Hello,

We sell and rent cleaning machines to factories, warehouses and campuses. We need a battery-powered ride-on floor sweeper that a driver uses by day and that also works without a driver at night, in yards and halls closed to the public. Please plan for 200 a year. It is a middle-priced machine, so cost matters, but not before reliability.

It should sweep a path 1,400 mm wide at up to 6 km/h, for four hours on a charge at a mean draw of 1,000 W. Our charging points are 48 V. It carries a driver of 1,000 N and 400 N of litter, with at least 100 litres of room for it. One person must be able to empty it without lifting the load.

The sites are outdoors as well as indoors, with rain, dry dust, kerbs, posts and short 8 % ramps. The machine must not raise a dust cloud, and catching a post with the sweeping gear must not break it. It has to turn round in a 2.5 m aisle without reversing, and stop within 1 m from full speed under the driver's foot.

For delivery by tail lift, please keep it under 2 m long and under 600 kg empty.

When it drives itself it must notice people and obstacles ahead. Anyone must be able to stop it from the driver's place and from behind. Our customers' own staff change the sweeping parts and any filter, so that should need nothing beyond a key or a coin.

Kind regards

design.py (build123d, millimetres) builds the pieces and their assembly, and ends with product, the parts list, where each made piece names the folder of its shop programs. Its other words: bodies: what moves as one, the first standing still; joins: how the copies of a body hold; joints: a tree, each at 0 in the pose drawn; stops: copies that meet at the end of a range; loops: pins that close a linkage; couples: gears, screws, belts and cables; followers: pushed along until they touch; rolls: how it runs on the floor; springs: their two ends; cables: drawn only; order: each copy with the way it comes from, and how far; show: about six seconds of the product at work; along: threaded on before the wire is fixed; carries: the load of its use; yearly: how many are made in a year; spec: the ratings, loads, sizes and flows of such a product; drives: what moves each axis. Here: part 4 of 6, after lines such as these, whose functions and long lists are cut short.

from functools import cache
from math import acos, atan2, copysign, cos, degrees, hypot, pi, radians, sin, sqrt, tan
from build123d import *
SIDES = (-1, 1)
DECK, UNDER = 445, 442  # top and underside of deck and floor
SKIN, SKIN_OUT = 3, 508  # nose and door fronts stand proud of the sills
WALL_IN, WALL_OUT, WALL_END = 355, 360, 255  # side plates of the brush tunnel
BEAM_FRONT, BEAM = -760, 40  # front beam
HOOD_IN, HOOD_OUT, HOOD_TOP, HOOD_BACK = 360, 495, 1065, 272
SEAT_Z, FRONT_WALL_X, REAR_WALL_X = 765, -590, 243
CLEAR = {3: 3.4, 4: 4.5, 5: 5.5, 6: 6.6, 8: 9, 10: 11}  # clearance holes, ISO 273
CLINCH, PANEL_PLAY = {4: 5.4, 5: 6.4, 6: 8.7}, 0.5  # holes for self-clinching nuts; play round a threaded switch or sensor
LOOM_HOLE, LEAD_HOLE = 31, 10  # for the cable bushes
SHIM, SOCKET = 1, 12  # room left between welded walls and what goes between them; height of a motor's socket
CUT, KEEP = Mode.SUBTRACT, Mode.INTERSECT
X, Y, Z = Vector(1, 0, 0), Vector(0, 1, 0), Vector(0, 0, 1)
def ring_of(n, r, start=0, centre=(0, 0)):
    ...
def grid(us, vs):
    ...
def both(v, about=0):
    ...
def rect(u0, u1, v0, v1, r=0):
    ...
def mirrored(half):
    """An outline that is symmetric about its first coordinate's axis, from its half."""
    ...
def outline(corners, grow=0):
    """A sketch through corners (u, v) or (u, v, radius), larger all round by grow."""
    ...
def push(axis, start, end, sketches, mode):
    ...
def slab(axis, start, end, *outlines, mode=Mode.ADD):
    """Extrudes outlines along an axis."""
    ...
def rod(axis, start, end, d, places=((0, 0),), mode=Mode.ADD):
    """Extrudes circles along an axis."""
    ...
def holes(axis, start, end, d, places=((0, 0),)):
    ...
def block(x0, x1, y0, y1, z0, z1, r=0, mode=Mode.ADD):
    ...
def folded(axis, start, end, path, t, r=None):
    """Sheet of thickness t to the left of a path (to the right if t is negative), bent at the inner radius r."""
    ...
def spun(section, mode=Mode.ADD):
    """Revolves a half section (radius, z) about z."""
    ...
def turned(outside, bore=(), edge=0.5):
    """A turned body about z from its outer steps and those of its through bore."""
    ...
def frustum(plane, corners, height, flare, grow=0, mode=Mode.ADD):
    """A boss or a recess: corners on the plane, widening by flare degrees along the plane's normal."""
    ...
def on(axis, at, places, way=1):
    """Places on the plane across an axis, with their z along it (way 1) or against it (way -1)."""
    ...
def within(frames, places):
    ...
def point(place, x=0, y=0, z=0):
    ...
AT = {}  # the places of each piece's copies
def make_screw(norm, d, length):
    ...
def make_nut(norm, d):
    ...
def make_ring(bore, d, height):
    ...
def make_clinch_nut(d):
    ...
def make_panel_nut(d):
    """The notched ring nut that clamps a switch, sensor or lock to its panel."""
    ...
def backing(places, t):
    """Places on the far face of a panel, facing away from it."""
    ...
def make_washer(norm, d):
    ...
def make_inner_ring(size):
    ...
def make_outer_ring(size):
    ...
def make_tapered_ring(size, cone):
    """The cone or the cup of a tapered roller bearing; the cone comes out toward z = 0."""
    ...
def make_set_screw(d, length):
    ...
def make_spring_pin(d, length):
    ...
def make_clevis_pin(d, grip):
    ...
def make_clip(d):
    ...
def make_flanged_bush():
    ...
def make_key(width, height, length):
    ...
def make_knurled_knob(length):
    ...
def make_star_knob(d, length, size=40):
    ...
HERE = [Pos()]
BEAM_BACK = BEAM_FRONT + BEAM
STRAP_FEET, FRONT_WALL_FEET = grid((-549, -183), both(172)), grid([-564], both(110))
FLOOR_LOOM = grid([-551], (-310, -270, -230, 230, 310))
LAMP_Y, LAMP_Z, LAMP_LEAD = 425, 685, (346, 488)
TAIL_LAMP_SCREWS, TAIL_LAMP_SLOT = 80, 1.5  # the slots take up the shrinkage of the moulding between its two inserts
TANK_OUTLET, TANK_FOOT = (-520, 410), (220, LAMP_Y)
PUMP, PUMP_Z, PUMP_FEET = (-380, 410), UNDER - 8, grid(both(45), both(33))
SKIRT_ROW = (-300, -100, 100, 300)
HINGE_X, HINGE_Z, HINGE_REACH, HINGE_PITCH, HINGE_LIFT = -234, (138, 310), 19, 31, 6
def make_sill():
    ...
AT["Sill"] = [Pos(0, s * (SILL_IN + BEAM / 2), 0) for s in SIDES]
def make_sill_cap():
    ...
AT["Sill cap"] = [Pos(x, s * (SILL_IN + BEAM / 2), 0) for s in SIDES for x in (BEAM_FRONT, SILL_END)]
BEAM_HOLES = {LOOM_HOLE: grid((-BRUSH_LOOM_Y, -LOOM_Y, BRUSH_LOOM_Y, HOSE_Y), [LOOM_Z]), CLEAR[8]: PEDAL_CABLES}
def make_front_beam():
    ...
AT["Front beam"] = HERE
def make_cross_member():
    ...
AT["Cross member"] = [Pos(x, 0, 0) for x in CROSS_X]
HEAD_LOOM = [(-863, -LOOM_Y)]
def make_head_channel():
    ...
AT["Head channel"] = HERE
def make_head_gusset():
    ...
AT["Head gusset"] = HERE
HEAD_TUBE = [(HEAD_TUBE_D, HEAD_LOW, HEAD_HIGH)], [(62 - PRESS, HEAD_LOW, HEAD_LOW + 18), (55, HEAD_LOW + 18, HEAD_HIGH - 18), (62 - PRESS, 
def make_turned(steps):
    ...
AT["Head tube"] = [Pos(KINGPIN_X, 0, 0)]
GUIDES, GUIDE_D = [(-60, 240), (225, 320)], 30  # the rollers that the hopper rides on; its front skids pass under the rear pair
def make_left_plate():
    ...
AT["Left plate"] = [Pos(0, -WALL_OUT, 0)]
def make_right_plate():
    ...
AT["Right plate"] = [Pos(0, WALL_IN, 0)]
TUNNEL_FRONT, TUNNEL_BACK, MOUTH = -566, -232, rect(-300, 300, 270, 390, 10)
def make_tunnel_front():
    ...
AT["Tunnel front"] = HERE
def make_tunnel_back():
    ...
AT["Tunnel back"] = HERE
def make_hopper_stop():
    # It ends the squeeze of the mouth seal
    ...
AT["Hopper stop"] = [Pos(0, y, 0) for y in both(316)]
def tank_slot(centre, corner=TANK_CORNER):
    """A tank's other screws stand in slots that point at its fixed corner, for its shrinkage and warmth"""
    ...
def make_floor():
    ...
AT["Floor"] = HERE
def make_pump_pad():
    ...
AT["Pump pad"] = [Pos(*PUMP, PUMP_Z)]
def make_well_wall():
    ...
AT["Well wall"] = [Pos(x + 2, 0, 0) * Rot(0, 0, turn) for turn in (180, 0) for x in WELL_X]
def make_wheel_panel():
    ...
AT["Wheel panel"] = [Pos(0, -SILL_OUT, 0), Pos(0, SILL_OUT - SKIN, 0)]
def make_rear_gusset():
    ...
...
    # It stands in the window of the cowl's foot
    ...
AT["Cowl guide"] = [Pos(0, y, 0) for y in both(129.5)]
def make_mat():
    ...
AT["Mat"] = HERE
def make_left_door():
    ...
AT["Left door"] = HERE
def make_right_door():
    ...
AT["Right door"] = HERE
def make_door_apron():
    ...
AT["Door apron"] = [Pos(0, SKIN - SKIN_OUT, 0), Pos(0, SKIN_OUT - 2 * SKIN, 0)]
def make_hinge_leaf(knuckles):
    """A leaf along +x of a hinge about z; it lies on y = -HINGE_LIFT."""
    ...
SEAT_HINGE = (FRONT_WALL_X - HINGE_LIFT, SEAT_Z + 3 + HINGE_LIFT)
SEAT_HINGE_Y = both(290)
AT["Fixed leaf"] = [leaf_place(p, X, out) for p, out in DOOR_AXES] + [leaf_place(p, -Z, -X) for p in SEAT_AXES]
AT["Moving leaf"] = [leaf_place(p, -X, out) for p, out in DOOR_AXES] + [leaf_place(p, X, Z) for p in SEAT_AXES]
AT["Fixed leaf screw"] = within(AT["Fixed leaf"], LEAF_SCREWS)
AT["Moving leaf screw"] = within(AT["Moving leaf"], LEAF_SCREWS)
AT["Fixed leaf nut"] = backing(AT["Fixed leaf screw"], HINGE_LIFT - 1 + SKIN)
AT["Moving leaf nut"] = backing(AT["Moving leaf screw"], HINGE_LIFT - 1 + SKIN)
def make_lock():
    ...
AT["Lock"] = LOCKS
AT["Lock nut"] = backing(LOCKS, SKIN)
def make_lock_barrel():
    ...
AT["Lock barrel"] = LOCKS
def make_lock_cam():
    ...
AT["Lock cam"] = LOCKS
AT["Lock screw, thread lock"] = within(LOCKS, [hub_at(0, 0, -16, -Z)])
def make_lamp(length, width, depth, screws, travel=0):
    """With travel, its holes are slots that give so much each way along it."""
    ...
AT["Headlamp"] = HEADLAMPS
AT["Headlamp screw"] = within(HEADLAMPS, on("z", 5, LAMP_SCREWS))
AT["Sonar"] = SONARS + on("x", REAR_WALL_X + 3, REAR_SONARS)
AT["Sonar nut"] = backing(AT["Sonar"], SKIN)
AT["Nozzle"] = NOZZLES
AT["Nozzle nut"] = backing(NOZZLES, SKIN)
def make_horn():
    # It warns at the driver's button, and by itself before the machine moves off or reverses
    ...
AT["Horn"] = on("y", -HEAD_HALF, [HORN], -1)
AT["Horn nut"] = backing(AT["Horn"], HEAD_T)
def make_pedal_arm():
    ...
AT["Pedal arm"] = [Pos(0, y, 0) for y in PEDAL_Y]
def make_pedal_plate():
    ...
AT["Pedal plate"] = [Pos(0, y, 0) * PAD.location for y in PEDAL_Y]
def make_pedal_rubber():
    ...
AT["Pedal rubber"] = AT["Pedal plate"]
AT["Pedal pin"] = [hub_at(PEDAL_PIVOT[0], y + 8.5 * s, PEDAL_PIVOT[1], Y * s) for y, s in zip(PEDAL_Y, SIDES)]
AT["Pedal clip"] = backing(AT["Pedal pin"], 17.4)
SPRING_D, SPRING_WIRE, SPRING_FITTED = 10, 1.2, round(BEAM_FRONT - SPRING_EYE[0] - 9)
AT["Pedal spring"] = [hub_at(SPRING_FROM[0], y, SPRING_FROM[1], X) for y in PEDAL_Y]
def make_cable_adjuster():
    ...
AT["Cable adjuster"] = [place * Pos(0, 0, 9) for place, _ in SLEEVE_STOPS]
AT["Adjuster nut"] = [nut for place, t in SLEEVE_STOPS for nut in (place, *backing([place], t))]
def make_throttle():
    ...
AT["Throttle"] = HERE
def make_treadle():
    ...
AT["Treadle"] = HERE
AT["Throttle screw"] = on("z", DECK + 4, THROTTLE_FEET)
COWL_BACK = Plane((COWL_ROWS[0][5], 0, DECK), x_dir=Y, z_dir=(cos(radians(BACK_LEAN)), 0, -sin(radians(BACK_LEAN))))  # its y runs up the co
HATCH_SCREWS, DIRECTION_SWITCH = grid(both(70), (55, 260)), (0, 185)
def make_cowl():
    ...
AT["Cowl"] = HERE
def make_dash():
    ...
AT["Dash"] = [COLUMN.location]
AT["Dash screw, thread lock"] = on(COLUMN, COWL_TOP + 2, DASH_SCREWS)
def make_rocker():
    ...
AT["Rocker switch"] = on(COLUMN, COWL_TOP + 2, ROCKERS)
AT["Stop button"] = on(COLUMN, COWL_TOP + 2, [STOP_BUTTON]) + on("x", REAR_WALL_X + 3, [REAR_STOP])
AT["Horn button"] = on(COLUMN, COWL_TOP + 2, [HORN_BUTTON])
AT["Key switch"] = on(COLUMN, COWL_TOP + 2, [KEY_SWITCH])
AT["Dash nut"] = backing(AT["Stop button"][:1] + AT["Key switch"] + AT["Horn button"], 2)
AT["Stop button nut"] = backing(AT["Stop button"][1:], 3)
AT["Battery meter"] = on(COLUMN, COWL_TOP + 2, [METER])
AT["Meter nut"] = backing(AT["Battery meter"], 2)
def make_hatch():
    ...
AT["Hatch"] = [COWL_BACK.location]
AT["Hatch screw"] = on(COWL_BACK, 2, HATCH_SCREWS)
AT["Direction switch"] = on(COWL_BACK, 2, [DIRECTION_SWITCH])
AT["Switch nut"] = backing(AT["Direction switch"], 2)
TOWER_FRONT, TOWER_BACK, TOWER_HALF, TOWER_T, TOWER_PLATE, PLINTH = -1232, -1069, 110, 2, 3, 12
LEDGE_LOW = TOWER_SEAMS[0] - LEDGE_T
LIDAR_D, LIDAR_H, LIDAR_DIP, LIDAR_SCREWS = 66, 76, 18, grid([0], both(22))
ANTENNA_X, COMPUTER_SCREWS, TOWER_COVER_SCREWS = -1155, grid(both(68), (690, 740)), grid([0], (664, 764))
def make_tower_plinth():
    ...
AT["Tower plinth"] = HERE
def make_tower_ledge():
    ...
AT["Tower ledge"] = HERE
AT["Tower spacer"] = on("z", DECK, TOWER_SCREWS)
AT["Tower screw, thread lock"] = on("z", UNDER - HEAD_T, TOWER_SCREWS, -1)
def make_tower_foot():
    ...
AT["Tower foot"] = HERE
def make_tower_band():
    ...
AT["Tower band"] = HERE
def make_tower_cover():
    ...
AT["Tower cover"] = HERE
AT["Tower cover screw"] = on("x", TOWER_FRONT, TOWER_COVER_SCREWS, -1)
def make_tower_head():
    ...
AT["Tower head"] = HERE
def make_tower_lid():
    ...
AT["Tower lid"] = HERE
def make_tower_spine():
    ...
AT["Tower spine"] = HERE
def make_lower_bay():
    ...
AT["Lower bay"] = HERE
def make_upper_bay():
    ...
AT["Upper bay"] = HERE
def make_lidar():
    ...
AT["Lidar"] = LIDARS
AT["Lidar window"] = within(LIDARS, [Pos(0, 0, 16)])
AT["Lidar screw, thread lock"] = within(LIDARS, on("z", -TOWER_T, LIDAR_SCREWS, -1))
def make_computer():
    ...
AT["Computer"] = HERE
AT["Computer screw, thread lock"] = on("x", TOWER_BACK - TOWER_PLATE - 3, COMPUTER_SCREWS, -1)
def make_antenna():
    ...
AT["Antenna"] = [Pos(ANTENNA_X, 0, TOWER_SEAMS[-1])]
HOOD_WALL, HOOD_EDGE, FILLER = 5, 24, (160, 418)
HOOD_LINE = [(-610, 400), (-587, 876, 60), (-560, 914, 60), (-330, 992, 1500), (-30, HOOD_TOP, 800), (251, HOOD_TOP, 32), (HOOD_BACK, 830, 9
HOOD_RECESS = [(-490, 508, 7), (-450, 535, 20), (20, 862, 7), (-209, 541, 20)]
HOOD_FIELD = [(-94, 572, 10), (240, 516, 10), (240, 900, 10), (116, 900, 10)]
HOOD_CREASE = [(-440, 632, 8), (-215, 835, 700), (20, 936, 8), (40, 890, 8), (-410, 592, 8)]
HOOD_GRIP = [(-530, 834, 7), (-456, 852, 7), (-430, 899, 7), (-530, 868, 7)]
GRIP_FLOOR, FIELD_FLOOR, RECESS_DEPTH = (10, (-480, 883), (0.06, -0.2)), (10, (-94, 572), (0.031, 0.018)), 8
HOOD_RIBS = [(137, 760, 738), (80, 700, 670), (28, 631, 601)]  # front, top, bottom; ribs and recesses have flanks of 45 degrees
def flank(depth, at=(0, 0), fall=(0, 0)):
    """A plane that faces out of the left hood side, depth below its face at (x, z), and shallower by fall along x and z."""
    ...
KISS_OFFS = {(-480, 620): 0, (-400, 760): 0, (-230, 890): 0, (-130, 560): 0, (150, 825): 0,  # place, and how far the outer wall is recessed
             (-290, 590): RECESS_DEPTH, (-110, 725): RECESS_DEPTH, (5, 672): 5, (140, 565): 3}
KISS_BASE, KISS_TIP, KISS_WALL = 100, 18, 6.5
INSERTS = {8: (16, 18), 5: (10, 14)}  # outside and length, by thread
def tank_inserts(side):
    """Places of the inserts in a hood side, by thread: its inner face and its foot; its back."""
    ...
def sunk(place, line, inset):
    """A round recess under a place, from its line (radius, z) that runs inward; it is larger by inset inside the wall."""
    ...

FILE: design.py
@cache
def hood_form(inset=0):
    with BuildPart() as form:
        push("y", inset - HOOD_OUT, -HOOD_IN - inset, [outline(HOOD_LINE, -inset)], Mode.ADD)
        fillet(form.faces().sort_by(Axis.Y)[0].edges().filter_by(lambda e: e.center().Z > DECK), HOOD_EDGE - inset)
        split(bisect_by=Plane.XY.offset(DECK + inset))
        fillet(form.faces().sort_by(Axis.Y)[-1].edges().filter_by(lambda e: e.center().Z > DECK + 20), 8 - inset)
        fillet(form.faces().sort_by(Axis.Z)[0].edges(), 7.5 - inset)
        frustum(flank(RECESS_DEPTH), HOOD_RECESS, 9, 45, inset, CUT)
        frustum(flank(*GRIP_FLOOR), HOOD_GRIP, 11, 45, inset, CUT)
        frustum(flank(8, (-215, 820), (0.11, -0.17)), HOOD_CREASE, 13, 45, inset, CUT)
        frustum(flank(*FIELD_FLOOR), HOOD_FIELD, 12, 45, inset, CUT)
        for x, top, bottom in HOOD_RIBS:
            crest = flank(-2, (236, 0), (-3.5 / (236 - x), 0))
            crest = Plane(crest.origin, x_dir=crest.x_dir, z_dir=-crest.z_dir)
            frustum(crest, [(x, -top, 8), (236, -top, 8), (236, -bottom, 8), (x - 0.65 * (top - bottom), -bottom, 8)], 13.5 + inset, 45, -inset)
        for at, recess in KISS_OFFS.items():
            depth = HOOD_OUT - HOOD_IN - recess - KISS_WALL
            sunk(*on("y", -HOOD_IN, [at]), [(KISS_BASE / 2 + 10, 0), (KISS_BASE / 2, 0, 8), (KISS_TIP / 2, -depth, 1), (0, -depth)], inset)
            if inset:  # the melt leaves a blend where the two walls meet
                root, wall = KISS_TIP / 2 + inset, inset - depth - KISS_WALL
                sunk(*on("y", -HOOD_IN, [at]), [(root - 1, wall + 3.5), (root + 2.4, wall - 2), (0, wall - 2)], 0)
        for thread, (d, length) in INSERTS.items():
            for place in tank_inserts(-1)[thread]:
                sunk(place, [(d / 2, 1), (d / 2, -length - 3, 3), (0, -length - 3)], inset)
    return form.part


def hood_holes(side):
    return {50: on("z", HOOD_TOP, [(FILLER[0], side * FILLER[1])]), 16: on("z", DECK, [(TANK_OUTLET[0], side * TANK_OUTLET[1])], -1)}


@cache
def make_left_hood():
    with BuildPart() as side:
        add(hood_form())
        add(hood_form(HOOD_WALL), mode=CUT)
        for d, places in hood_holes(-1).items():
            pierce(places, d, HOOD_WALL)
    return side.part


AT["Left hood"] = HERE


def make_right_hood():
    with BuildPart() as side:
        add(mirror(make_left_hood(), Plane.XZ, mode=Mode.PRIVATE))
    return side.part


AT["Right hood"] = HERE


def make_insert(thread, d, length):
    with BuildPart() as insert:
        turned([(d, -length, 0)], edge=0.3)
        holes("z", 2 - length, 0, thread)
    return insert.part


AT["Tank insert"] = tank_inserts(-1)[8] + tank_inserts(1)[8]
AT["Tank screw, thread lock"] = within(AT["Tank insert"], [Pos(0, 0, 3)])
AT["Lamp insert"] = tank_inserts(-1)[5] + tank_inserts(1)[5]
AT["Hatch insert"] = on(COWL_BACK, 0, HATCH_SCREWS)
AT["Tail lamp"] = within(on("x", HOOD_BACK, grid(both(LAMP_Y), [LAMP_Z])), [QUARTER])
AT["Tail lamp screw"] = within(AT["Lamp insert"], [Pos(0, 0, 5)])
AT["Filler cap"] = on("z", HOOD_TOP, grid([FILLER[0]], both(FILLER[1])))
AT["Tank outlet"] = on("z", DECK, grid([TANK_OUTLET[0]], both(TANK_OUTLET[1])), -1)


def make_pump():
    with BuildPart() as pump:
        block(-55, 55, -40, 40, -5, 0, 6)
        block(-30, 30, -18, 18, -16, -5)
        rod("x", -40, 70, 50, [(0, -34)])
        block(-80, -40, -26, 26, -60, -8, 6)
        rod("x", -92, -80, 8, grid(both(14), [-44]))
        holes("z", -5, 0, CLEAR[5], PUMP_FEET)
    return pump.part


AT["Pump"] = [Pos(*PUMP, PUMP_Z)]
AT["Pump screw, thread lock"] = within(AT["Pump"], on("z", -5, PUMP_FEET, -1))


CHARGE_SOCKET, MAIN_SWITCH = (270, 560), (-45, 705)
SWITCH_SCREWS = [(MAIN_SWITCH[0] + u, MAIN_SWITCH[1] + u) for u in both(22)]

def make_front_wall():
    with BuildPart() as wall:
        folded("z", DECK + 12, SEAT_Z, [(-540, -HOOD_IN), (FRONT_WALL_X, -HOOD_IN), (FRONT_WALL_X, HOOD_IN), (-540, HOOD_IN)], -3)
        slab("x", FRONT_WALL_X, FRONT_WALL_X + 3, rect(8 - HOOD_IN, -144, DECK, DECK + 12), rect(144, HOOD_IN - 8, DECK, DECK + 12))
        folded("y", -140, 140, [(FRONT_WALL_X, DECK + 12), (FRONT_WALL_X, DECK), (-553, DECK)], 3)
        holes("y", -HOOD_IN, HOOD_IN, CLEAR[8], TANK_FRONT[:1])
        slab("y", -HOOD_IN, HOOD_IN, tank_slot(TANK_FRONT[1]), mode=CUT)
        holes("z", DECK, DECK + 3, CLEAR[6], FRONT_WALL_FEET)
        holes("x", FRONT_WALL_X, FRONT_WALL_X + 3, CLINCH[6], [(y + v, SEAT_HINGE[1] - HINGE_REACH) for y in SEAT_HINGE_Y for v in both(HINGE_PITCH / 2)])
        holes("x", FRONT_WALL_X, FRONT_WALL_X + 3, 30 + PANEL_PLAY, [CHARGE_SOCKET])
        holes("x", FRONT_WALL_X, FRONT_WALL_X + 3, CLEAR[5], SWITCH_SCREWS)
    return wall.part


AT["Front wall"] = HERE
AT["Front wall screw, thread lock"] = on("z", DECK + 3, FRONT_WALL_FEET)
AT["Charge socket"] = on("x", FRONT_WALL_X, [CHARGE_SOCKET], -1)
AT["Socket nut"] = backing(AT["Charge socket"], 3)


def make_main_switch():
    # It is reached with the seat tipped up
    with BuildPart() as switch:
        block(-29, 29, -29, 29, 0, 32, 6)
        rod("z", 32, 38, 46)
        block(-6, 6, -22, 22, 38, 53, 5)
        holes("z", 0, 12, 5, [(u, u) for u in both(22)])
    return switch.part


AT["Main switch"] = on("x", FRONT_WALL_X + 3, [MAIN_SWITCH])
AT["Main switch screw, thread lock"] = on("x", FRONT_WALL_X, SWITCH_SCREWS, -1)


COVER_LOW, COVER_BROW, COVER_SLOPE, COVER_DRAFT, BEACON = 1020, 20, 9, 4, (74, -285)
COVER_PLAN = mirrored([(-72, 248, 24), (-130, 258, 26), (-130, HOOD_IN - 1, 30), (262, HOOD_IN - 1, 30)])
COVER_FRONT = Plane((COVER_BROW, 0, COVER_TOP), x_dir=(cos(radians(COVER_SLOPE)), 0, sin(radians(COVER_SLOPE))), z_dir=(-sin(radians(COVER_SLOPE)), 0, cos(radians(COVER_SLOPE))))
COVER_SCREWS, BEACON_SCREWS = grid([-38], both(COVER_KNOB[1])), ring_of(3, 32, 0, BEACON)


def make_back_wall():
    with BuildPart() as wall:
        flange = [COVER_FRONT.from_local_coords((u, 0, -COVER_WALL)) for u in (-68, -24)]
        upright = flange[0].X
        lower = [(-178, SEAT_Z), (-140, SEAT_Z), (upright, 955), (upright, 962)]
        folded("y", 2 - HOOD_IN, HOOD_IN - 2, lower, -3)
        folded("z", 968, 1016, [(-100, -HOOD_IN), (upright + 3, -HOOD_IN), (upright + 3, HOOD_IN), (-100, HOOD_IN)], 3)
        slab("x", upright, upright + 3, rect(6 - HOOD_IN, HOOD_IN - 6, 962, 1018))
        slab("x", upright, upright + 3, rect(*both(TABS[1]), 1018, flange[0].Z - 14))
        for side in SIDES:
            folded("y", side * TABS[0], side * TABS[1], [(upright, flange[0].Z - 14), *[(p.X, p.Z) for p in flange]], -3)
        slab("y", -HOOD_IN, HOOD_IN, tank_slot(TANK_BACK), mode=CUT)
        holes(COVER_FRONT, -7, 0, CLINCH[6], COVER_SCREWS)
    return wall.part


AT["Back wall"] = HERE


@cache
def cover_form(inset=0):
    with BuildPart() as form:
        low, high, draft = COVER_LOW - 10, COVER_TOP - inset, tan(radians(COVER_DRAFT))
        loft([Plane.XY.offset(z) * outline(COVER_PLAN, -inset - (z - COVER_LOW) * draft) for z in (low, high)], ruled=True)
        slab("y", -HOOD_IN - 5, HOOD_IN + 5, [(-200, 1200), point(COVER_FRONT.location, -240, 0, -inset)[::2], (COVER_BROW + inset * tan(radians(COVER_SLOPE / 2)), high, 300 - inset), (100, high), (100, 1200)], mode=CUT)
        top = [f for f in form.faces() if f.normal_at().Z > 0.9]
        fillet([e for f in top for e in f.edges() if sum(any(e.is_same(o) for o in g.edges()) for g in top) == 1], 12 - inset)
    return form.part


def make_top_cover():
    with BuildPart() as cover:
        add(cover_form())
        add(cover_form(COVER_WALL), mode=CUT)
        split(bisect_by=Plane.XY.offset(COVER_LOW))
        holes("z", COVER_TOP - 6, COVER_TOP, CLEAR[6], grid([COVER_KNOB[0]], both(COVER_KNOB[1])))
        holes(COVER_FRONT, -4, 1, CLEAR[6], COVER_SCREWS)
        holes("z", COVER_TOP - 6, COVER_TOP, CLEAR[5], BEACON_SCREWS)
        holes("z", COVER_TOP - 6, COVER_TOP, 10, [BEACON])
    return cover.part


AT["Top cover"] = HERE
AT["Top knob"] = on("z", COVER_TOP, grid([COVER_KNOB[0]], both(COVER_KNOB[1])))
AT["Top screw"] = on(COVER_FRONT, 0, COVER_SCREWS)


def make_beacon_base():
    with BuildPart() as base:
        spun([(0, 0), (50, 0), (50, 10), (46, 30), (0, 30)])
        holes("z", 0, 12, 5, ring_of(3, 32))
    return base.part


def make_beacon_lens():
    with BuildPart() as lens:
        rings = [(r, z + v) for z in (12, 24, 36, 48) for r, v in ((44.5, -2), (43.5, 0), (44.5, 2))]
        spun([(42, 0), (45, 0), *rings, (44, 60, 6), (0, 62), (0, 59), (41, 57, 3)])
    return lens.part


AT["Beacon base"] = [Pos(*BEACON, COVER_TOP)]
AT["Beacon lens"] = [Pos(*BEACON, COVER_TOP + 30)]
AT["Beacon screw"] = on("z", COVER_TOP - COVER_WALL, BEACON_SCREWS, -1)


BULGE = Plane((REAR_WALL_X + 3, 0, 0), x_dir=Y, z_dir=X)  # the rear cover is built on it
BULGE_LINE, BULGE_DEPTH, BULGE_FLANGE = rect(-326, 326, 505, 880, 30), 57, rect(-356, 356, 497, 890)
BULGE_VENTS = grid(range(-240, 241, 40), (760, 800))


@cache
def bulge_form(inset=0):
    with BuildPart() as form:
        high, draft = BULGE_DEPTH - inset, tan(radians(12))
        loft([Plane.XY.offset(z) * outline(BULGE_LINE, -inset / cos(radians(12)) - z * draft) for z in (-10, high)], ruled=True)
        fillet(form.faces().sort_by(Axis.Z)[-1].edges(), 12 - inset)
        slab("z", -10, COVER_WALL - inset, rect(-400, 400, 450, 935))
        fillet(form.faces().filter_by(Plane.XY).sort_by(Axis.Z)[1].inner_wires()[0].edges(), 1 + inset)
    return form.part


def make_rear_cover():
    with BuildPart() as cover:
        add(bulge_form())
        add(bulge_form(COVER_WALL), mode=CUT)
        slab("z", 0, BULGE_DEPTH, BULGE_FLANGE, mode=KEEP)
        holes("z", 0, 10, CLEAR[6], REAR_COVER_SCREWS)
        holes("z", 40, BULGE_DEPTH, 22, BULGE_VENTS)
    return cover.part


AT["Rear cover"] = [BULGE.location]
AT["Rear cover knob"] = on(BULGE, COVER_WALL, REAR_COVER_SCREWS)


SEAT_BOLTS, SEAT_LEAD, SEAT_HALF, SEAT_TILT = grid((-520, -270), both(150)), (-545, 0), 230, 90.4


def make_seat_plate():
    with BuildPart() as plate:
        folded("x", -525, -195, [(-352, SEAT_Z - 25), (-352, SEAT_Z + 3), (352, SEAT_Z + 3), (352, SEAT_Z - 25)], -3)
        block(FRONT_WALL_X, -148, -346, 346, SEAT_Z, SEAT_Z + 3, 3)
        holes("z", SEAT_Z, SEAT_Z + 3, CLEAR[8], SEAT_BOLTS)
        holes("z", SEAT_Z, SEAT_Z + 3, CLINCH[6], [(SEAT_HINGE[0] + HINGE_REACH, y + v) for y in SEAT_HINGE_Y for v in both(HINGE_PITCH / 2)])
        holes("z", SEAT_Z, SEAT_Z + 3, 12, [SEAT_LEAD])
    return plate.part


AT["Seat plate"] = HERE


def make_seat():
    with BuildPart() as seat:
        slab("y", -SEAT_HALF, SEAT_HALF, [(-578, SEAT_Z + 16, 20), (-578, 866, 36), (-250, 850, 40), (-150, 1132, 30), (-84, 1122, 30), (-172, SEAT_Z + 16, 25)])
        fillet(seat.faces().filter_by(Plane.XZ).edges(), 18)
        block(-555, -220, -175, 175, SEAT_Z + 3, SEAT_Z + 17, 20)
        holes("z", SEAT_Z, SEAT_Z + 19, 8, SEAT_BOLTS)
    return seat.part


AT["Seat"] = HERE
AT["Seat bolt, thread lock"] = on("z", SEAT_Z, SEAT_BOLTS, -1)


# ---------------------------------------------------------------- batteries and distribution box
BATTERY, BATTERY_X, BATTERY_Y, POST_X = (330, 172, 220), -366, (-258, -86, 86, 258), 135
BATTERY_TOP, STRAP_PAD = DECK + BATTERY[2], 3


def make_battery():
    with BuildPart() as battery:
        block(*both(BATTERY[0] / 2), *both(BATTERY[1] / 2), 0, BATTERY[2], 6)
        rod("z", BATTERY[2], BATTERY[2] + 10, 20, grid(both(POST_X), [0]))
        holes("z", BATTERY[2] - 4, BATTERY[2] + 10, 8, grid(both(POST_X), [0]))
        slab("z", BATTERY[2] - 1, BATTERY[2], rect(-100, 100, -30, 30, 8), mode=CUT)
    return battery.part


AT["Battery"] = [Pos(BATTERY_X, y, DECK) * Rot(0, 0, 180 * k) for k, y in enumerate(BATTERY_Y)]


def battery_post(k, side):
    return BATTERY_X + side * POST_X, BATTERY_Y[k], BATTERY_TOP + 10


def make_battery_fuse():
    with BuildPart() as fuse:
        block(-54, 12, -11, 11, 0, 3, 4)
        block(-52, -28, -11, 11, 3, 38, 3)
        holes("z", 0, 3, CLEAR[8])
    return fuse.part


AT["Battery fuse"] = [Pos(*battery_post(0, 1))]
AT["Battery fuse bolt"] = within(AT["Battery fuse"], [Pos(0, 0, 3)])


def make_battery_stop():
    with BuildPart() as stop:
        slab("y", -2.5, 2.5, rect(*both(120, BATTERY_X), DECK, DECK + 25))
    return stop.part


AT["Battery stop"] = [Pos(0, y, 0) for y in both(2 * BATTERY[1] + STRAP_PAD + 2.5)]


def make_stop_pad():
    with BuildPart() as pad:
        slab("y", *both(STRAP_PAD / 2), rect(*both(120, BATTERY_X), DECK + 5, DECK + 25))
    return pad.part


AT["Stop pad"] = [Pos(0, y, 0) for y in both(2 * BATTERY[1] + STRAP_PAD / 2)]


def make_battery_strap():
    with BuildPart() as strap:
        front, back = both(BATTERY[0] / 2 + STRAP_PAD, BATTERY_X)
        folded("y", -20, 20, [(front - 26, DECK), (front, DECK), (front, BATTERY_TOP + STRAP_PAD), (back, BATTERY_TOP + STRAP_PAD), (back, DECK), (back + 26, DECK)], 3)
        holes("z", DECK, DECK + 3, CLEAR[6], [(x, 0) for x, y in STRAP_FEET if y > 0])
    return strap.part


AT["Battery strap"] = [Pos(0, y, 0) for y in both(BATTERY[1])]


def make_strap_pad():
    with BuildPart() as pad:
        front, back = both(BATTERY[0] / 2, BATTERY_X)
        slab("y", -20, 20, [(front - STRAP_PAD, DECK + 10), (back + STRAP_PAD, DECK + 10), (back + STRAP_PAD, BATTERY_TOP + STRAP_PAD, 3), (front - STRAP_PAD, BATTERY_TOP + STRAP_PAD, 3)])
        slab("y", -20, 20, rect(front, back, DECK, BATTERY_TOP), mode=CUT)
    return pad.part


AT["Strap pad"] = AT["Battery strap"]
AT["Strap screw, thread lock"] = on("z", DECK + 3, STRAP_FEET)


TRAY_X, TRAY_Y, TRAY_Z, TRAY_T = (-38, 236), (-272, -38), LID_TOP + 17, 2
UNITS = {"Traction controller": ((44, -217), (160, 100, 50)), "Main contactor": ((182, -249), (90, 40, 62)), "Sweep contactor": ((182, -206), (90, 40, 62)),  # middle and size
         "Sweep fuses": ((182, -165), (100, 36, 32)), "Fuse block": ((182, -124), (100, 40, 32)), "Converter": ((182, -71), (100, 60, 30))}
BOARD, BOARD_SIZE, BOARD_HOLES, STANDOFF = (44, -103), (160, 110), grid(both(75), both(50)) + [(-5, 30), (25, -50)], 8  # the two inner standoffs bear the push on plugs and fuses


PLUGS = {"supply": (71, 0), "dash": (-74, -24), "computer": (-74, 9), "sonars": (-74, 29), "rear": (74, -29),  # on the board
         "left lift": (-48, -48), "roller lift": (-20, -48), "right lift": (8, -48), "drives": (38, -48), "seat": (55, -48),
         "pump": (-54, 48), "shaker": (-36, 48), "headlamps": (-18, 48), "tail lamps": (-4, 48), "beacon": (12, 48), "horn": (30, 48), "main coil": (46, 48), "sweep coil": (62, 48)}


def unit_feet(name):
    (x, y), (length, _, _) = UNITS[name]
    return grid(both(length / 2 - 7, x), [y])


def make_unit(name, ways=2):
    """A bought unit on a foot plate, with two rows of terminals on its top."""
    _, (length, width, height) = UNITS[name]
    with BuildPart() as unit:
        block(*both(length / 2), *both(width / 2), 0, 5, 4)
        block(*both(length / 2 - 14), *both(width / 2), 5, height - 8, 4)
        rod("z", height - 8, height, 9, grid([(length - 52) * (k / (ways - 1) - 0.5) for k in range(ways)], both(width / 2 - 10)))
        holes("z", 0, 5, CLEAR[5], grid(both(length / 2 - 7), [0]))
    return unit.part


def unit_place(name):
    return [Pos(*UNITS[name][0], TRAY_Z)]


def make_tray():
    with BuildPart() as tray:
        a, b = TRAY_Y
        folded("x", *TRAY_X, [(a - 28, LID_TOP), (a, LID_TOP), (a, TRAY_Z - TRAY_T), (b, TRAY_Z - TRAY_T), (b, LID_TOP), (b + 28, LID_TOP)], TRAY_T)
        holes("z", LID_TOP, LID_TOP + 3, CLEAR[6], TRAY_SCREWS + TRAY_COVER_SCREWS)
        holes("z", LID_TOP, TRAY_Z, CLINCH[5], [p for name in UNITS for p in unit_feet(name)])
        holes("z", LID_TOP, TRAY_Z, 4.2, [(BOARD[0] + u, BOARD[1] + v) for u, v in BOARD_HOLES])
    return tray.part


AT["Tray"] = HERE


BOX_LID = LID_TOP + 135


def make_tray_cover():
    # Its top, sides and rear end are shut against drips; the cables leave at the front, under the back wall
    with BuildPart() as cover:
        a, b, low, t = TRAY_Y[0] - 7, TRAY_Y[1] + 7, LID_TOP + TRAY_T, 1.5
        folded("x", *TRAY_X, [(a, low + 8), (a, BOX_LID), (b, BOX_LID), (b, low + 8)], t)
        folded("x", 10, 190, [(a - 21, low), (a, low), (a, low + 8)], t)
        folded("x", 10, 190, [(b, low + 8), (b, low), (b + 21, low)], t)
        folded("y", a + 2, b - 2, [(TRAY_X[1], BOX_LID), (TRAY_X[1] + 3, BOX_LID), (TRAY_X[1] + 3, low + 8)], t)
        holes("z", low, low + 2, CLEAR[6], TRAY_COVER_SCREWS)
    return cover.part


AT["Tray cover"] = HERE
AT["Tray screw, thread lock"] = on("z", LID_TOP + TRAY_T, TRAY_SCREWS)
AT["Tray cover screw"] = on("z", LID_TOP + TRAY_T + 1.5, TRAY_COVER_SCREWS)
AT["Traction controller"] = unit_place("Traction controller")
AT["Main contactor"] = unit_place("Main contactor")
AT["Sweep contactor"] = unit_place("Sweep contactor")
AT["Fuse block"] = unit_place("Fuse block")
AT["Sweep fuses"] = unit_place("Sweep fuses")
AT["Converter"] = unit_place("Converter")
AT["Unit screw"] = on("z", TRAY_Z + 5, [p for name in UNITS for p in unit_feet(name)])
AT["Unit nut"] = backing(AT["Unit screw"], 5 + TRAY_T)


def make_control_board():
    with BuildPart() as board:
        block(*both(BOARD_SIZE[0] / 2), *both(BOARD_SIZE[1] / 2), 0, 1.6)
        holes("z", 0, 1.6, 3.2, BOARD_HOLES)
    return board.part


AT["Control board"] = [Pos(*BOARD, TRAY_Z + STANDOFF)]
AT["Board standoff"] = within([Pos(*BOARD, TRAY_Z - TRAY_T)], on("z", 0, BOARD_HOLES))
AT["Board screw"] = within(AT["Control board"], on("z", 1.6, BOARD_HOLES))

# Self-clinching nuts give thin sheet its threads; they are pressed in before it is welded and coated
NUTS_M6 = {"Floor": on("z", UNDER, STRAP_FEET + FRONT_WALL_FEET, -1), "Filter rim": on("z", BOX_TOP, LID_SCREWS, -1), "Filter lid": on("z", LID_Z, SCROLL_BOLTS + TRAY_SCREWS + TRAY_COVER_SCREWS, -1) + on("z", LID_TOP, BUFFERS),
           "Rear wall": on("x", REAR_WALL_X, REAR_COVER_SCREWS + FILTER_SCREWS, -1) + backing(AT["Top knob"], COVER_WALL + 3), "Back wall": backing(AT["Top screw"], COVER_WALL + 3),
           "Steering shelf": backing(AT["Shelf screw, thread lock"], COLUMN_T + SHIM + 4), "Tower lid": backing(AT["Antenna"], TOWER_PLATE)}
NUTS_M5 = {"Deck": on("z", UNDER, THROTTLE_FEET, -1), "Nose": backing(AT["Headlamp screw"], 5 + SKIN)}
NUTS_M4 = {"Tower spine": on("x", TOWER_BACK, COMPUTER_SCREWS), **{bay: backing([screw], 2 * TOWER_T) for bay, screw in zip(("Lower bay", "Upper bay"), AT["Tower cover screw"])}}


def all_of(walls):
    return [place for places in walls.values() for place in places]


AT["Body nut"] = all_of(NUTS_M6)
AT["Nose nut"] = all_of(NUTS_M5)
AT["Tower nut"] = all_of(NUTS_M4)

# Nylon bushes line the holes that cables pass
BEAM_LOOM = BEAM_HOLES[LOOM_HOLE]
LOOM_BUSHES = {"Floor": on("z", DECK, FLOOR_LOOM), "Front beam": on("x", BEAM_FRONT, BEAM_LOOM, -1) + on("x", BEAM_BACK, BEAM_LOOM),
               "Column web": on("x", COLUMN_FRONT + COLUMN_T, [TOWER_LEADS]), "Tower spine": on("x", TOWER_BACK - TOWER_PLATE, [TOWER_LEADS], -1)}
LEAD_BUSHES = {"Filter lid": on("z", LID_TOP, [SHAKER_LEAD]), "Deck": on("z", DECK, [THROTTLE_LEAD]), "Rear wall": on("x", REAR_WALL_X + 3, grid(both(LAMP_LEAD[0]), [LAMP_LEAD[1]]))}
AT["Loom bush"] = all_of(LOOM_BUSHES)
AT["Lead bush"] = all_of(LEAD_BUSHES)
AT["Column bush"] = on("z", UNDER, HEAD_LOOM)


# ---------------------------------------------------------------- assembly
def copies(name, piece):
    return [place * piece for place in AT[name]]


if __name__ == "__main__":
    assembly = Compound(children=[
        *copies("Sill", make_sill()),  # Sill
        *copies("Sill cap", make_sill_cap()),  # Sill cap
        *copies("Front beam", make_front_beam()),  # Front beam
        *copies("Cross member", make_cross_member()),  # Cross member
        *copies("Head channel", make_head_channel()),  # Head channel
        *copies("Head gusset", make_head_gusset()),  # Head gusset
        *copies("Head tube", make_turned(HEAD_TUBE)),  # Head tube
        *copies("Left plate", make_left_plate()),  # Left plate
        *copies("Right plate", make_right_plate()),  # Right plate
        *copies("Tunnel front", make_tunnel_front()),  # Tunnel front
        *copies("Tunnel back", make_tunnel_back()),  # Tunnel back
        *copies("Hopper stop", make_hopper_stop()),  # Hopper stop
        *copies("Floor", make_floor()),  # Floor
        *copies("Pump pad", make_pump_pad()),  # Pump pad
        *copies("Well wall", make_well_wall()),  # Well wall
        *copies("Wheel panel", make_wheel_panel()),  # Wheel panel
        *copies("Rear gusset", make_rear_gusset()),  # Rear gusset
        *copies("Door stop", make_door_stop()),  # Door stop
        *copies("Nose shim", make_nose_shim()),  # Nose shim
        *copies("Axle post", make_axle_post()),  # Axle post
        *copies("Axle stay", make_axle_stay()),  # Axle stay
        *copies("Stub axle", make_turned([STUB_AXLE])),  # Stub axle
        *copies("Guide stud", make_guide_stud()),  # Guide stud

        *copies("Guide roller", make_ring(16.1, GUIDE_D, 13.8)),  # Guide roller
        *copies("Guide spacer", make_ring(12.5, 20, GUIDE_SPACER)),  # Guide spacer
        *copies("Guide nut, thread lock", make_nut("ISO4035", 12)),  # Guide nut, thread lock
        *copies("Swivel sleeve", make_turned(SWIVEL_SLEEVE)),  # Swivel sleeve
        *copies("Spring lug", make_spring_lug()),  # Spring lug
        *copies("Lift hanger", make_lift_hanger()),  # Lift hanger
        *copies("Pedal lug", make_pedal_lug()),  # Pedal lug
        *copies("Switch tab", make_switch_tab()),  # Switch tab
        *copies("Cable stop", make_cable_stop()),  # Cable stop
        *copies("Column side", make_column_side()),  # Column side
        *copies("Column web", make_column_web()),  # Column web
        *copies("Column cap", make_column_cap()),  # Column cap
        *copies("Filter box", make_filter_box()),  # Filter box
        *copies("Filter shelf", make_filter_shelf()),  # Filter shelf
        *copies("Filter rail", make_filter_rail()),  # Filter rail
        *copies("Seat post", make_seat_post()),  # Seat post
        *copies("Filter rim", make_filter_rim()),  # Filter rim
        *copies("Rear wall", make_rear_wall()),  # Rear wall
        *copies("Tyre", make_tyre()),  # Tyre
        *copies("Wheel rim", make_wheel_rim()),  # Wheel rim
        *copies("Wheel bolt, thread lock", make_screw("ISO4017", 10, 20)),  # Wheel bolt, thread lock
        *copies("Drum hub", make_drum_hub()),  # Drum hub
        *copies("Hub bearing outer", make_outer_ring("6205")),  # Hub bearing outer
        *copies("Hub bearing inner", make_inner_ring("6205")),  # Hub bearing inner
        *copies("Hub spacer", make_turned(HUB_SPACER)),  # Hub spacer
        *copies("Hub washer", make_turned(HUB_WASHER)),  # Hub washer
        *copies("Hub nut", make_nut("ISO7040", 16)),  # Hub nut
        *copies("Drum brake", make_drum_brake()),  # Drum brake
        *copies("Brake shoe", make_brake_shoe()),  # Brake shoe
        *copies("Shoe spring", make_ring(6.6, 9, 2 * SHOE_SPRING[0])),  # Shoe spring
        *copies("Brake cam", make_brake_cam()),  # Brake cam
        *copies("Brake screw, thread lock", make_screw("ISO7380", 8, 30)),  # Brake screw, thread lock
        *copies("Fork crown", make_fork_crown()),  # Fork crown
        *copies("Fork leg", make_fork_leg()),  # Fork leg
        *copies("Kingpin", make_keyed(KINGPIN, KINGPIN_KEY)),  # Kingpin
        *copies("Kingpin key", make_key(8, 7, KINGPIN_KEY[4])),  # Kingpin key
        *copies("Steering peg", make_steering_peg()),  # Steering peg
        *copies("Head bearing cup", make_tapered_ring("32007", False)),  # Head bearing cup
        *copies("Head bearing cone", make_tapered_ring("32007", True)),  # Head bearing cone
        *copies("Kingpin washer", make_washer("ISO7089", 20)),  # Kingpin washer
        *copies("Kingpin nut, thread lock", make_nut("ISO4035", 20)),  # Kingpin nut, thread lock
        *copies("Traction drive", make_traction_drive()),  # Traction drive
        *copies("Traction output", make_traction_output()),  # Traction output
        *copies("Drive bolt, thread lock", make_screw("ISO4762", 8, 25)),  # Drive bolt, thread lock
        *copies("Kingpin sprocket", make_kingpin_sprocket()),  # Kingpin sprocket
        *copies("Shaft sprocket", make_shaft_sprocket()),  # Shaft sprocket
        *copies("Chain", make_chain()),  # Chain
        *copies("Flange housing", make_flange_housing()),  # Flange housing
        *copies("Flange inner ring", make_flange_inner_ring()),  # Flange inner ring
        *copies("Set screw, thread lock", make_set_screw(4, 4)),  # Set screw, thread lock
        *copies("Flange screw, thread lock", make_screw("ISO4762", 8, 16)),  # Flange screw, thread lock
        *copies("Flange bolt", make_screw("ISO7380", 8, 25)),  # Flange bolt
        *copies("Flange nut", make_nut("ISO7040", 8)),  # Flange nut
        *copies("Lower shaft", make_lower_shaft()),  # Lower shaft
        *copies("Steering gear", make_gear(GEAR, GEAR_TEETH, 6)),  # Steering gear
        *copies("Servo pinion", make_gear(PINION, PINION_TEETH, 5)),  # Servo pinion
        *copies("Steering shelf", make_steering_shelf()),  # Steering shelf
        *copies("Shelf shim", make_ring(6.2, 18, SHIM)),  # Shelf shim
        *copies("Shelf screw, thread lock", make_screw("ISO7380", 6, 12)),  # Shelf screw, thread lock
        *copies("Steering servo", make_steering_servo()),  # Steering servo
        *copies("Servo shaft", make_pinned_shaft(14, GEAR_Z, SHELF_Z + 19.8, 5, GEAR_PIN)),  # Servo shaft
        *copies("Servo screw, thread lock", make_screw("ISO7380", 5, 12)),  # Servo screw, thread lock
        *copies("Pinion pin", make_spring_pin(5, 28)),  # Pinion pin
        *copies("Yoke", make_yoke()),  # Yoke
        *copies("Cardan cross", make_cardan_cross()),  # Cardan cross
        *copies("Upper shaft", make_upper_shaft()),  # Upper shaft
        *copies("Steering pin", make_spring_pin(6, 32)),  # Steering pin
        *copies("Hand wheel key", make_key(5, 5, 20)),  # Hand wheel key
        *copies("Hand wheel", make_hand_wheel()),  # Hand wheel
        *copies("Hand wheel washer", make_washer("ISO7089", 12)),  # Hand wheel washer
        *copies("Hand wheel nut", make_nut("ISO7040", 12)),  # Hand wheel nut
        *copies("Bristles", make_bristles()),  # Bristles
        *copies("Brush disc", make_brush_disc()),  # Brush disc
        *copies("Brush hub", make_brush_hub()),  # Brush hub
        *copies("Brush knob", make_star_knob(8, 30, 32)),  # Brush knob
        *copies("Brush washer", make_washer("ISO7093", 6)),  # Brush washer
        *copies("Brush screw, thread lock", make_screw("ISO4762", 6, 16)),  # Brush screw, thread lock
        *copies("Brush motor", make_brush_motor()),  # Brush motor
        *copies("Brush shaft", make_brush_shaft()),  # Brush shaft
        *copies("Gearbox screw, thread lock", make_screw("ISO7380", 6, 16)),  # Gearbox screw, thread lock
        *copies("Arm hanger", make_arm_hanger()),  # Arm hanger
        *copies("Swivel top", make_swivel_top()),  # Swivel top
        *copies("Swivel foot", make_swivel_foot()),  # Swivel foot
        *copies("Swivel bush", make_flanged_bush()),  # Swivel bush
        *copies("Swivel pin", make_clevis_pin(12, SWIVEL_GRIP)),  # Swivel pin
        *copies("Swivel clip", make_clip(12)),  # Swivel clip
        *copies("Swivel spring", make_ring(SWIVEL_SPRING_D - 2 * SWIVEL_SPRING_WIRE, SWIVEL_SPRING_D, SWIVEL_SPRING_FITTED)),  # Swivel spring
        *copies("Arm plate", make_arm_plate()),  # Arm plate
        *copies("Plate ear", make_plate_ear()),  # Plate ear
        *copies("Arm cheek", make_arm_cheek()),  # Arm cheek
        *copies("Arm sleeve", make_turned(ARM_SLEEVE)),  # Arm sleeve
        *copies("Arm bush", make_flanged_bush()),  # Arm bush
        *copies("Arm pin", make_clevis_pin(12, HANGER_GRIP)),  # Arm pin
        *copies("Arm clip", make_clip(12)),  # Arm clip
        *copies("Arm link", make_arm_link()),  # Arm link
        *copies("Link pin", make_clevis_pin(8, LINK_GRIP)),  # Link pin
        *copies("Link clip", make_clip(8)),  # Link clip
        *copies("Actuator", make_actuator()),  # Actuator
        *copies("Actuator rod", make_actuator_rod()),  # Actuator rod
        *copies("Top pin", make_clevis_pin(8, HANGER_GRIP)),  # Top pin
        *copies("Top clip", make_clip(8)),  # Top clip
        *copies("Rod pin", make_clevis_pin(8, CHEEK_GRIP)),  # Rod pin
        *copies("Rod clip", make_clip(8)),  # Rod clip
        *copies("Cross shaft", make_cross_shaft()),  # Cross shaft
        *copies("Arm key", make_key(6, 6, 25)),  # Arm key
        *copies("Cross pin", make_spring_pin(6, 32)),  # Cross pin
        *copies("Drive arm hub", make_pinned_collar(ARM_HUB, CROSS_PINS[1] - ARM_Y)),  # Drive arm hub
        *copies("Lever hub", make_pinned_collar(LEVER_HUB, 45)),  # Lever hub
        *copies("Idler arm hub", make_idler_arm_hub()),  # Idler arm hub
        *copies("Arm knob", make_star_knob(8, 16, 63)),  # Arm knob
        *copies("Lift lever", make_lift_lever()),  # Lift lever
        *copies("Idler arm", make_idler_arm()),  # Idler arm
        *copies("Drive arm", make_drive_arm()),  # Drive arm
        *copies("Roller boss", make_turned(ROLLER_BOSS)),  # Roller boss
        *copies("Roller bearing outer", make_outer_ring("6204")),  # Roller bearing outer
        *copies("Roller bearing inner", make_inner_ring("6204")),  # Roller bearing inner
        *copies("Bearing spacer", make_turned(BEARING_SPACER)),  # Bearing spacer
        *copies("Idler spacer", make_turned(IDLER_SPACER)),  # Idler spacer
        *copies("Spindle", make_spindle()),  # Spindle
        *copies("Drive dog", make_spring_pin(8, 60)),  # Drive dog
        *copies("Pulley key", make_key(6, 6, 20)),  # Pulley key
        *copies("Spindle washer", make_washer("DIN7349", 12)),  # Spindle washer
        *copies("Spindle nut", make_nut("ISO7040", 12)),  # Spindle nut
        *copies("Roller core", make_roller_core()),  # Roller core
        *copies("Roller bristles", make_roller_bristles()),  # Roller bristles
        *copies("Roller pulley", make_roller_pulley()),  # Roller pulley
        *copies("Motor pulley", make_motor_pulley()),  # Motor pulley
        *copies("Belt", make_belt()),  # Belt
        *copies("Belt guard", make_belt_guard()),  # Belt guard
        *copies("Guard spacer", make_ring(6.5, 12, GUARD_SPACER)),  # Guard spacer
        *copies("Guard screw, thread lock", make_screw("ISO4762", 6, 75)),  # Guard screw, thread lock
        *copies("Roller motor", make_roller_motor()),  # Roller motor
        *copies("Roller motor shaft", make_pinned_shaft(14, ARM_Y - 29.8, 412, 5, MOTOR_PIN)),  # Roller motor shaft
        *copies("Pulley pin", make_spring_pin(5, 28)),  # Pulley pin
        *copies("Motor screw, thread lock", make_screw("ISO4762", 6, 20)),  # Motor screw, thread lock
        *copies("Tunnel cover", make_tunnel_cover()),  # Tunnel cover
        *copies("Cover knob", make_star_knob(5, 8, 32)),  # Cover knob
        *copies("Side skirt", make_strip(RUBBER_T, SIDE_HALF, SKIRT_Z - SKIRT_LOW, 13, SIDE_ROW)),  # Side skirt
        *copies("Side strip", make_strip(STRIP_T, SIDE_HALF, STRIP_WIDTH / 2, STRIP_WIDTH / 2, SIDE_ROW)),  # Side strip
        *copies("Left skirt screw", make_screw("ISO7380", 6, 16)),  # Left skirt screw
        *copies("Left skirt nut", make_clinch_nut(6)),  # Left skirt nut
        *copies("Right skirt screw", make_screw("ISO7380", 5, 12)),  # Right skirt screw
        *copies("Cross skirt", make_strip(RUBBER_T, WALL_IN - 3, SKIRT_Z - SKIRT_LOW, 13, SKIRT_ROW)),  # Cross skirt
        *copies("Cross strip", make_strip(STRIP_T, WALL_IN - 10, STRIP_WIDTH / 2, STRIP_WIDTH / 2, SKIRT_ROW)),  # Cross strip
        *copies("Cross skirt screw", make_screw("ISO7380", 6, 14)),  # Cross skirt screw
        *copies("Cross skirt nut", make_clinch_nut(6)),  # Cross skirt nut
        *copies("Flap carrier", make_flap_carrier()),  # Flap carrier
        *copies("Flap lug", make_flap_lug()),  # Flap lug
        *copies("Flap pin", make_clevis_pin(8, FLAP_GRIP)),  # Flap pin
        *copies("Flap clip", make_clip(8)),  # Flap clip
        *copies("Filter", make_filter()),  # Filter
        *copies("Filter door", make_filter_door()),  # Filter door
        *copies("Filter wedge", make_filter_wedge()),  # Filter wedge
        *copies("Filter knob", make_knurled_knob(12)),  # Filter knob
        *copies("Door gasket", make_seal("x", REAR_WALL_X + 3, GASKET_T, FILTER_DOOR, FILTER_WINDOW, FILTER_SCREWS)),  # Door gasket
        *copies("Lid gasket", make_seal("z", BOX_TOP + 3, GASKET_T, RIM, RIM_WINDOW, LID_SCREWS + RIM_NUTS)),  # Lid gasket
        *copies("Gasket spacer", make_ring(6.4, 12, GASKET_GAP)),  # Gasket spacer
        *copies("Filter lid", make_filter_lid()),  # Filter lid
        *copies("Lid screw, thread lock", make_screw("ISO4762", 6, 12)),  # Lid screw, thread lock
        *copies("Scroll", make_scroll()),  # Scroll
        *copies("Scroll plate", make_scroll_plate()),  # Scroll plate
        *copies("Scroll spacer", make_ring(6.5, 15, SCROLL_H)),  # Scroll spacer
        *copies("Scroll bolt, thread lock", make_screw("ISO4762", 6, 80)),  # Scroll bolt, thread lock
        *copies("Fan motor", make_fan_motor()),  # Fan motor
        *copies("Fan motor screw, thread lock", make_screw("ISO7380", 5, 12)),  # Fan motor screw, thread lock
        *copies("Fan shaft", make_fan_shaft()),  # Fan shaft
        *copies("Impeller", make_impeller()),  # Impeller
        *copies("Impeller washer", make_washer("ISO7093", 5)),  # Impeller washer
        *copies("Impeller screw, thread lock", make_screw("ISO4762", 5, 12)),  # Impeller screw, thread lock
        *copies("Shaker plate", make_shaker_plate()),  # Shaker plate
        *copies("Buffer", make_buffer()),  # Buffer
        *copies("Shaker spacer", make_ring(6.5, 10, SHAKER_SPACER)),  # Shaker spacer
        *copies("Shaker washer", make_washer("ISO7093", 6)),  # Shaker washer
        *copies("Buffer screw, thread lock", make_screw("ISO7380", 6, 20)),  # Buffer screw, thread lock
        *copies("Shaker motor", make_shaker_motor()),  # Shaker motor
        *copies("Shaker shaft", make_pinned_shaft(10, -14.8, 28, ECCENTRIC_PIN, 18)),  # Shaker shaft
        *copies("Shaker stud", make_turned([[(5, 0, 16)], (), 0.1])),  # Shaker stud
        *copies("Shaker nut", make_nut("ISO7040", 5)),  # Shaker nut
        *copies("Eccentric", make_eccentric()),  # Eccentric
        *copies("Eccentric pin", make_spring_pin(ECCENTRIC_PIN, 40)),  # Eccentric pin
        *copies("Hopper shell", make_hopper_shell()),  # Hopper shell
        *copies("Hopper top", make_hopper_top()),  # Hopper top
        *copies("Hopper side", make_hopper_side()),  # Hopper side
        *copies("Hopper axle", make_hopper_axle()),  # Hopper axle
        *copies("Hopper skid", make_hopper_skid()),  # Hopper skid
        *copies("Hopper handle", make_hopper_handle()),  # Hopper handle
        *copies("Handle plug", make_turned([[(HANDLE_D - 2 * HANDLE_WALL + 0.06, -12, 0), (HANDLE_D, 0, 3)]])),  # Handle plug
        *copies("Hopper tyre", make_castor_tyre()),  # Hopper tyre
        *copies("Hopper wheel", make_castor_centre()),  # Hopper wheel
        *copies("Axle washer", make_washer("ISO7093", 6)),  # Axle washer
        *copies("Axle screw, thread lock", make_screw("ISO7380", 6, 12)),  # Axle screw, thread lock
        *copies("Mouth seal", make_seal("x", TUNNEL_BACK, SEAL_T, rect(-335, 335, 245, 422, 10), MOUTH)),  # Mouth seal
        *copies("Top seal", make_seal("z", UNDER - SEAL_T, SEAL_T, *TOP_SEAL)),  # Top seal
        *copies("Latch lug", make_latch_lug()),  # Latch lug
        *copies("Latch", make_latch()),  # Latch
        *copies("Latch grip", make_latch_grip()),  # Latch grip
        *copies("Latch bolt", make_screw("ISO4017", 8, 20)),  # Latch bolt
        *copies("Latch washer", make_washer("DIN137", 8)),  # Latch washer
        *copies("Latch nut", make_nut("ISO7040", 8)),  # Latch nut
        *copies("Nose", make_nose()),  # Nose
        *copies("Bumper rail", make_bumper_rail()),  # Bumper rail
        *copies("Deck", make_deck()),  # Deck
        *copies("Deck screw, thread lock", make_screw("ISO7380", 6, 10)),  # Deck screw, thread lock
        *copies("Nose bolt, thread lock", make_screw("ISO7380", 8, 12)),  # Nose bolt, thread lock
        *copies("Cowl guide", make_cowl_guide()),  # Cowl guide
        *copies("Mat", make_mat()),  # Mat
        *copies("Left door", make_left_door()),  # Left door
        *copies("Right door", make_right_door()),  # Right door
        *copies("Door apron", make_door_apron()),  # Door apron
        *copies("Fixed leaf", make_hinge_leaf([(-26, -12.1), (12.1, 26)])),  # Fixed leaf
        *copies("Moving leaf", make_hinge_leaf([(-12, 12)])),  # Moving leaf
        *copies("Fixed leaf screw", make_screw("ISO7380", 6, 12)),  # Fixed leaf screw
        *copies("Moving leaf screw", make_screw("ISO7380", 6, 12)),  # Moving leaf screw
        *copies("Fixed leaf nut", make_clinch_nut(6)),  # Fixed leaf nut
        *copies("Moving leaf nut", make_clinch_nut(6)),  # Moving leaf nut
        *copies("Lock", make_lock()),  # Lock
        *copies("Lock nut", make_panel_nut(22)),  # Lock nut
        *copies("Lock barrel", make_lock_barrel()),  # Lock barrel
        *copies("Lock cam", make_lock_cam()),  # Lock cam
        *copies("Lock screw, thread lock", make_screw("ISO7380", 5, 10)),  # Lock screw, thread lock
        *copies("Headlamp", make_lamp(140, 56, 14, LAMP_SCREWS)),  # Headlamp
        *copies("Headlamp screw", make_screw("ISO7380", 5, 10)),  # Headlamp screw
        *copies("Sonar", make_turned([[(22, -22, 0), (26, 0, 2.5)]])),  # Sonar
        *copies("Sonar nut", make_panel_nut(22)),  # Sonar nut
        *copies("Nozzle", make_turned([[(8, -20, -11), (12, -11, 0), (16, 0, 8)], [(2, -20, 8)]])),  # Nozzle
        *copies("Nozzle nut", make_nut("ISO4035", 12)),  # Nozzle nut
        *copies("Horn", make_horn()),  # Horn
        *copies("Horn nut", make_nut("ISO7040", 8)),  # Horn nut
        *copies("Pedal arm", make_pedal_arm()),  # Pedal arm
        *copies("Pedal plate", make_pedal_plate()),  # Pedal plate
        *copies("Pedal rubber", make_pedal_rubber()),  # Pedal rubber
        *copies("Pedal pin", make_clevis_pin(8, 17.4)),  # Pedal pin
        *copies("Pedal clip", make_clip(8)),  # Pedal clip
        *copies("Pedal spring", make_ring(SPRING_D - 2 * SPRING_WIRE, SPRING_D, SPRING_FITTED)),  # Pedal spring
        *copies("Brake switch", make_turned([[(12, 0, 40), (9, 40, 50)]])),  # Brake switch
        *copies("Brake switch nut", make_nut("ISO4035", 12)),  # Brake switch nut
        *copies("Cable adjuster", make_cable_adjuster()),  # Cable adjuster
        *copies("Adjuster nut", make_nut("ISO4035", 8)),  # Adjuster nut
        *copies("Throttle", make_throttle()),  # Throttle
        *copies("Treadle", make_treadle()),  # Treadle
        *copies("Throttle screw", make_screw("ISO7380", 5, 10)),  # Throttle screw
        *copies("Cowl", make_cowl()),  # Cowl
        *copies("Dash", make_dash()),  # Dash
        *copies("Dash screw, thread lock", make_screw("ISO7380", 6, 12)),  # Dash screw, thread lock
        *copies("Rocker switch", make_rocker()),  # Rocker switch
        *copies("Stop button", make_turned([[(22, -38, 0), (30, 0, 5), (20, 5, 12), (38, 12, 22)], (), 1])),  # Stop button
        *copies("Key switch", make_turned([[(22, -35, 0), (29, 0, 6), (14, 6, 9)]])),  # Key switch
        *copies("Horn button", make_turned([[(22, -30, 0), (28, 0, 2), (18, 2, 4)]])),  # Horn button
        *copies("Dash nut", make_panel_nut(22)),  # Dash nut
        *copies("Stop button nut", make_panel_nut(22)),  # Stop button nut
        *copies("Battery meter", make_turned([[(34, -24, 0), (40, 0, 3)]])),  # Battery meter
        *copies("Meter nut", make_panel_nut(34)),  # Meter nut
        *copies("Hatch", make_hatch()),  # Hatch
        *copies("Hatch screw", make_screw("ISO7380", 5, 12)),  # Hatch screw
        *copies("Direction switch", make_turned([[(40, -35, 0), (58, 0, 38), (36, 38, 54)], (), 3])),  # Direction switch
        *copies("Switch nut", make_panel_nut(40)),  # Switch nut
        *copies("Tower plinth", make_tower_plinth()),  # Tower plinth
        *copies("Tower ledge", make_tower_ledge()),  # Tower ledge
        *copies("Tower spacer", make_ring(6.5, 10, LEDGE_LOW - DECK)),  # Tower spacer
        *copies("Tower screw, thread lock", make_screw("ISO4762", 6, 45)),  # Tower screw, thread lock
        *copies("Tower foot", make_tower_foot()),  # Tower foot
        *copies("Tower band", make_tower_band()),  # Tower band
        *copies("Tower cover", make_tower_cover()),  # Tower cover
        *copies("Tower cover screw", make_screw("ISO7380", 4, 6)),  # Tower cover screw
        *copies("Tower head", make_tower_head()),  # Tower head
        *copies("Tower lid", make_tower_lid()),  # Tower lid
        *copies("Tower spine", make_tower_spine()),  # Tower spine
        *copies("Lower bay", make_lower_bay()),  # Lower bay
        *copies("Upper bay", make_upper_bay()),  # Upper bay
        *copies("Lidar", make_lidar()),  # Lidar
        *copies("Lidar window", make_ring(40, LIDAR_D - 1, LIDAR_H - 28)),  # Lidar window
        *copies("Lidar screw, thread lock", make_screw("ISO7380", 4, 8)),  # Lidar screw, thread lock
        *copies("Computer", make_computer()),  # Computer
        *copies("Computer screw, thread lock", make_screw("ISO7380", 4, 8)),  # Computer screw, thread lock
        *copies("Antenna", make_antenna()),  # Antenna
        *copies("Left hood", make_left_hood()),  # Left hood
        *copies("Right hood", make_right_hood()),  # Right hood
        *copies("Tank insert", make_insert(8, *INSERTS[8])),  # Tank insert
        *copies("Tank screw, thread lock", make_screw("ISO7380", 8, 16)),  # Tank screw, thread lock
        *copies("Lamp insert", make_insert(5, *INSERTS[5])),  # Lamp insert
        *copies("Hatch insert", make_insert(5, 8.06, 14)),  # Hatch insert
        *copies("Tail lamp", make_lamp(116, 44, 12, grid(both(TAIL_LAMP_SCREWS / 2), [0]), TAIL_LAMP_SLOT)),  # Tail lamp
        *copies("Tail lamp screw", make_screw("ISO7380", 5, 12)),  # Tail lamp screw
        *copies("Filler cap", make_turned([[(50, -20, 0), (64, 0, 5)], [(42, -20, -4), (1.5, -4, 5)], 1])),  # Filler cap
        *copies("Tank outlet", make_turned([[(16, -8, 0), (22, 0, 4), (8, 4, 16)], [(5, -8, 16)]])),  # Tank outlet
        *copies("Pump", make_pump()),  # Pump
        *copies("Pump screw, thread lock", make_screw("ISO7380", 5, 12)),  # Pump screw, thread lock
        *copies("Front wall", make_front_wall()),  # Front wall
        *copies("Front wall screw, thread lock", make_screw("ISO7380", 6, 10)),  # Front wall screw, thread lock
        *copies("Charge socket", make_turned([[(30, -14, 0), (40, 0, 9)], (), 1])),  # Charge socket
        *copies("Socket nut", make_panel_nut(30)),  # Socket nut
        *copies("Main switch", make_main_switch()),  # Main switch
        *copies("Main switch screw, thread lock", make_screw("ISO7380", 5, 12)),  # Main switch screw, thread lock
        *copies("Back wall", make_back_wall()),  # Back wall
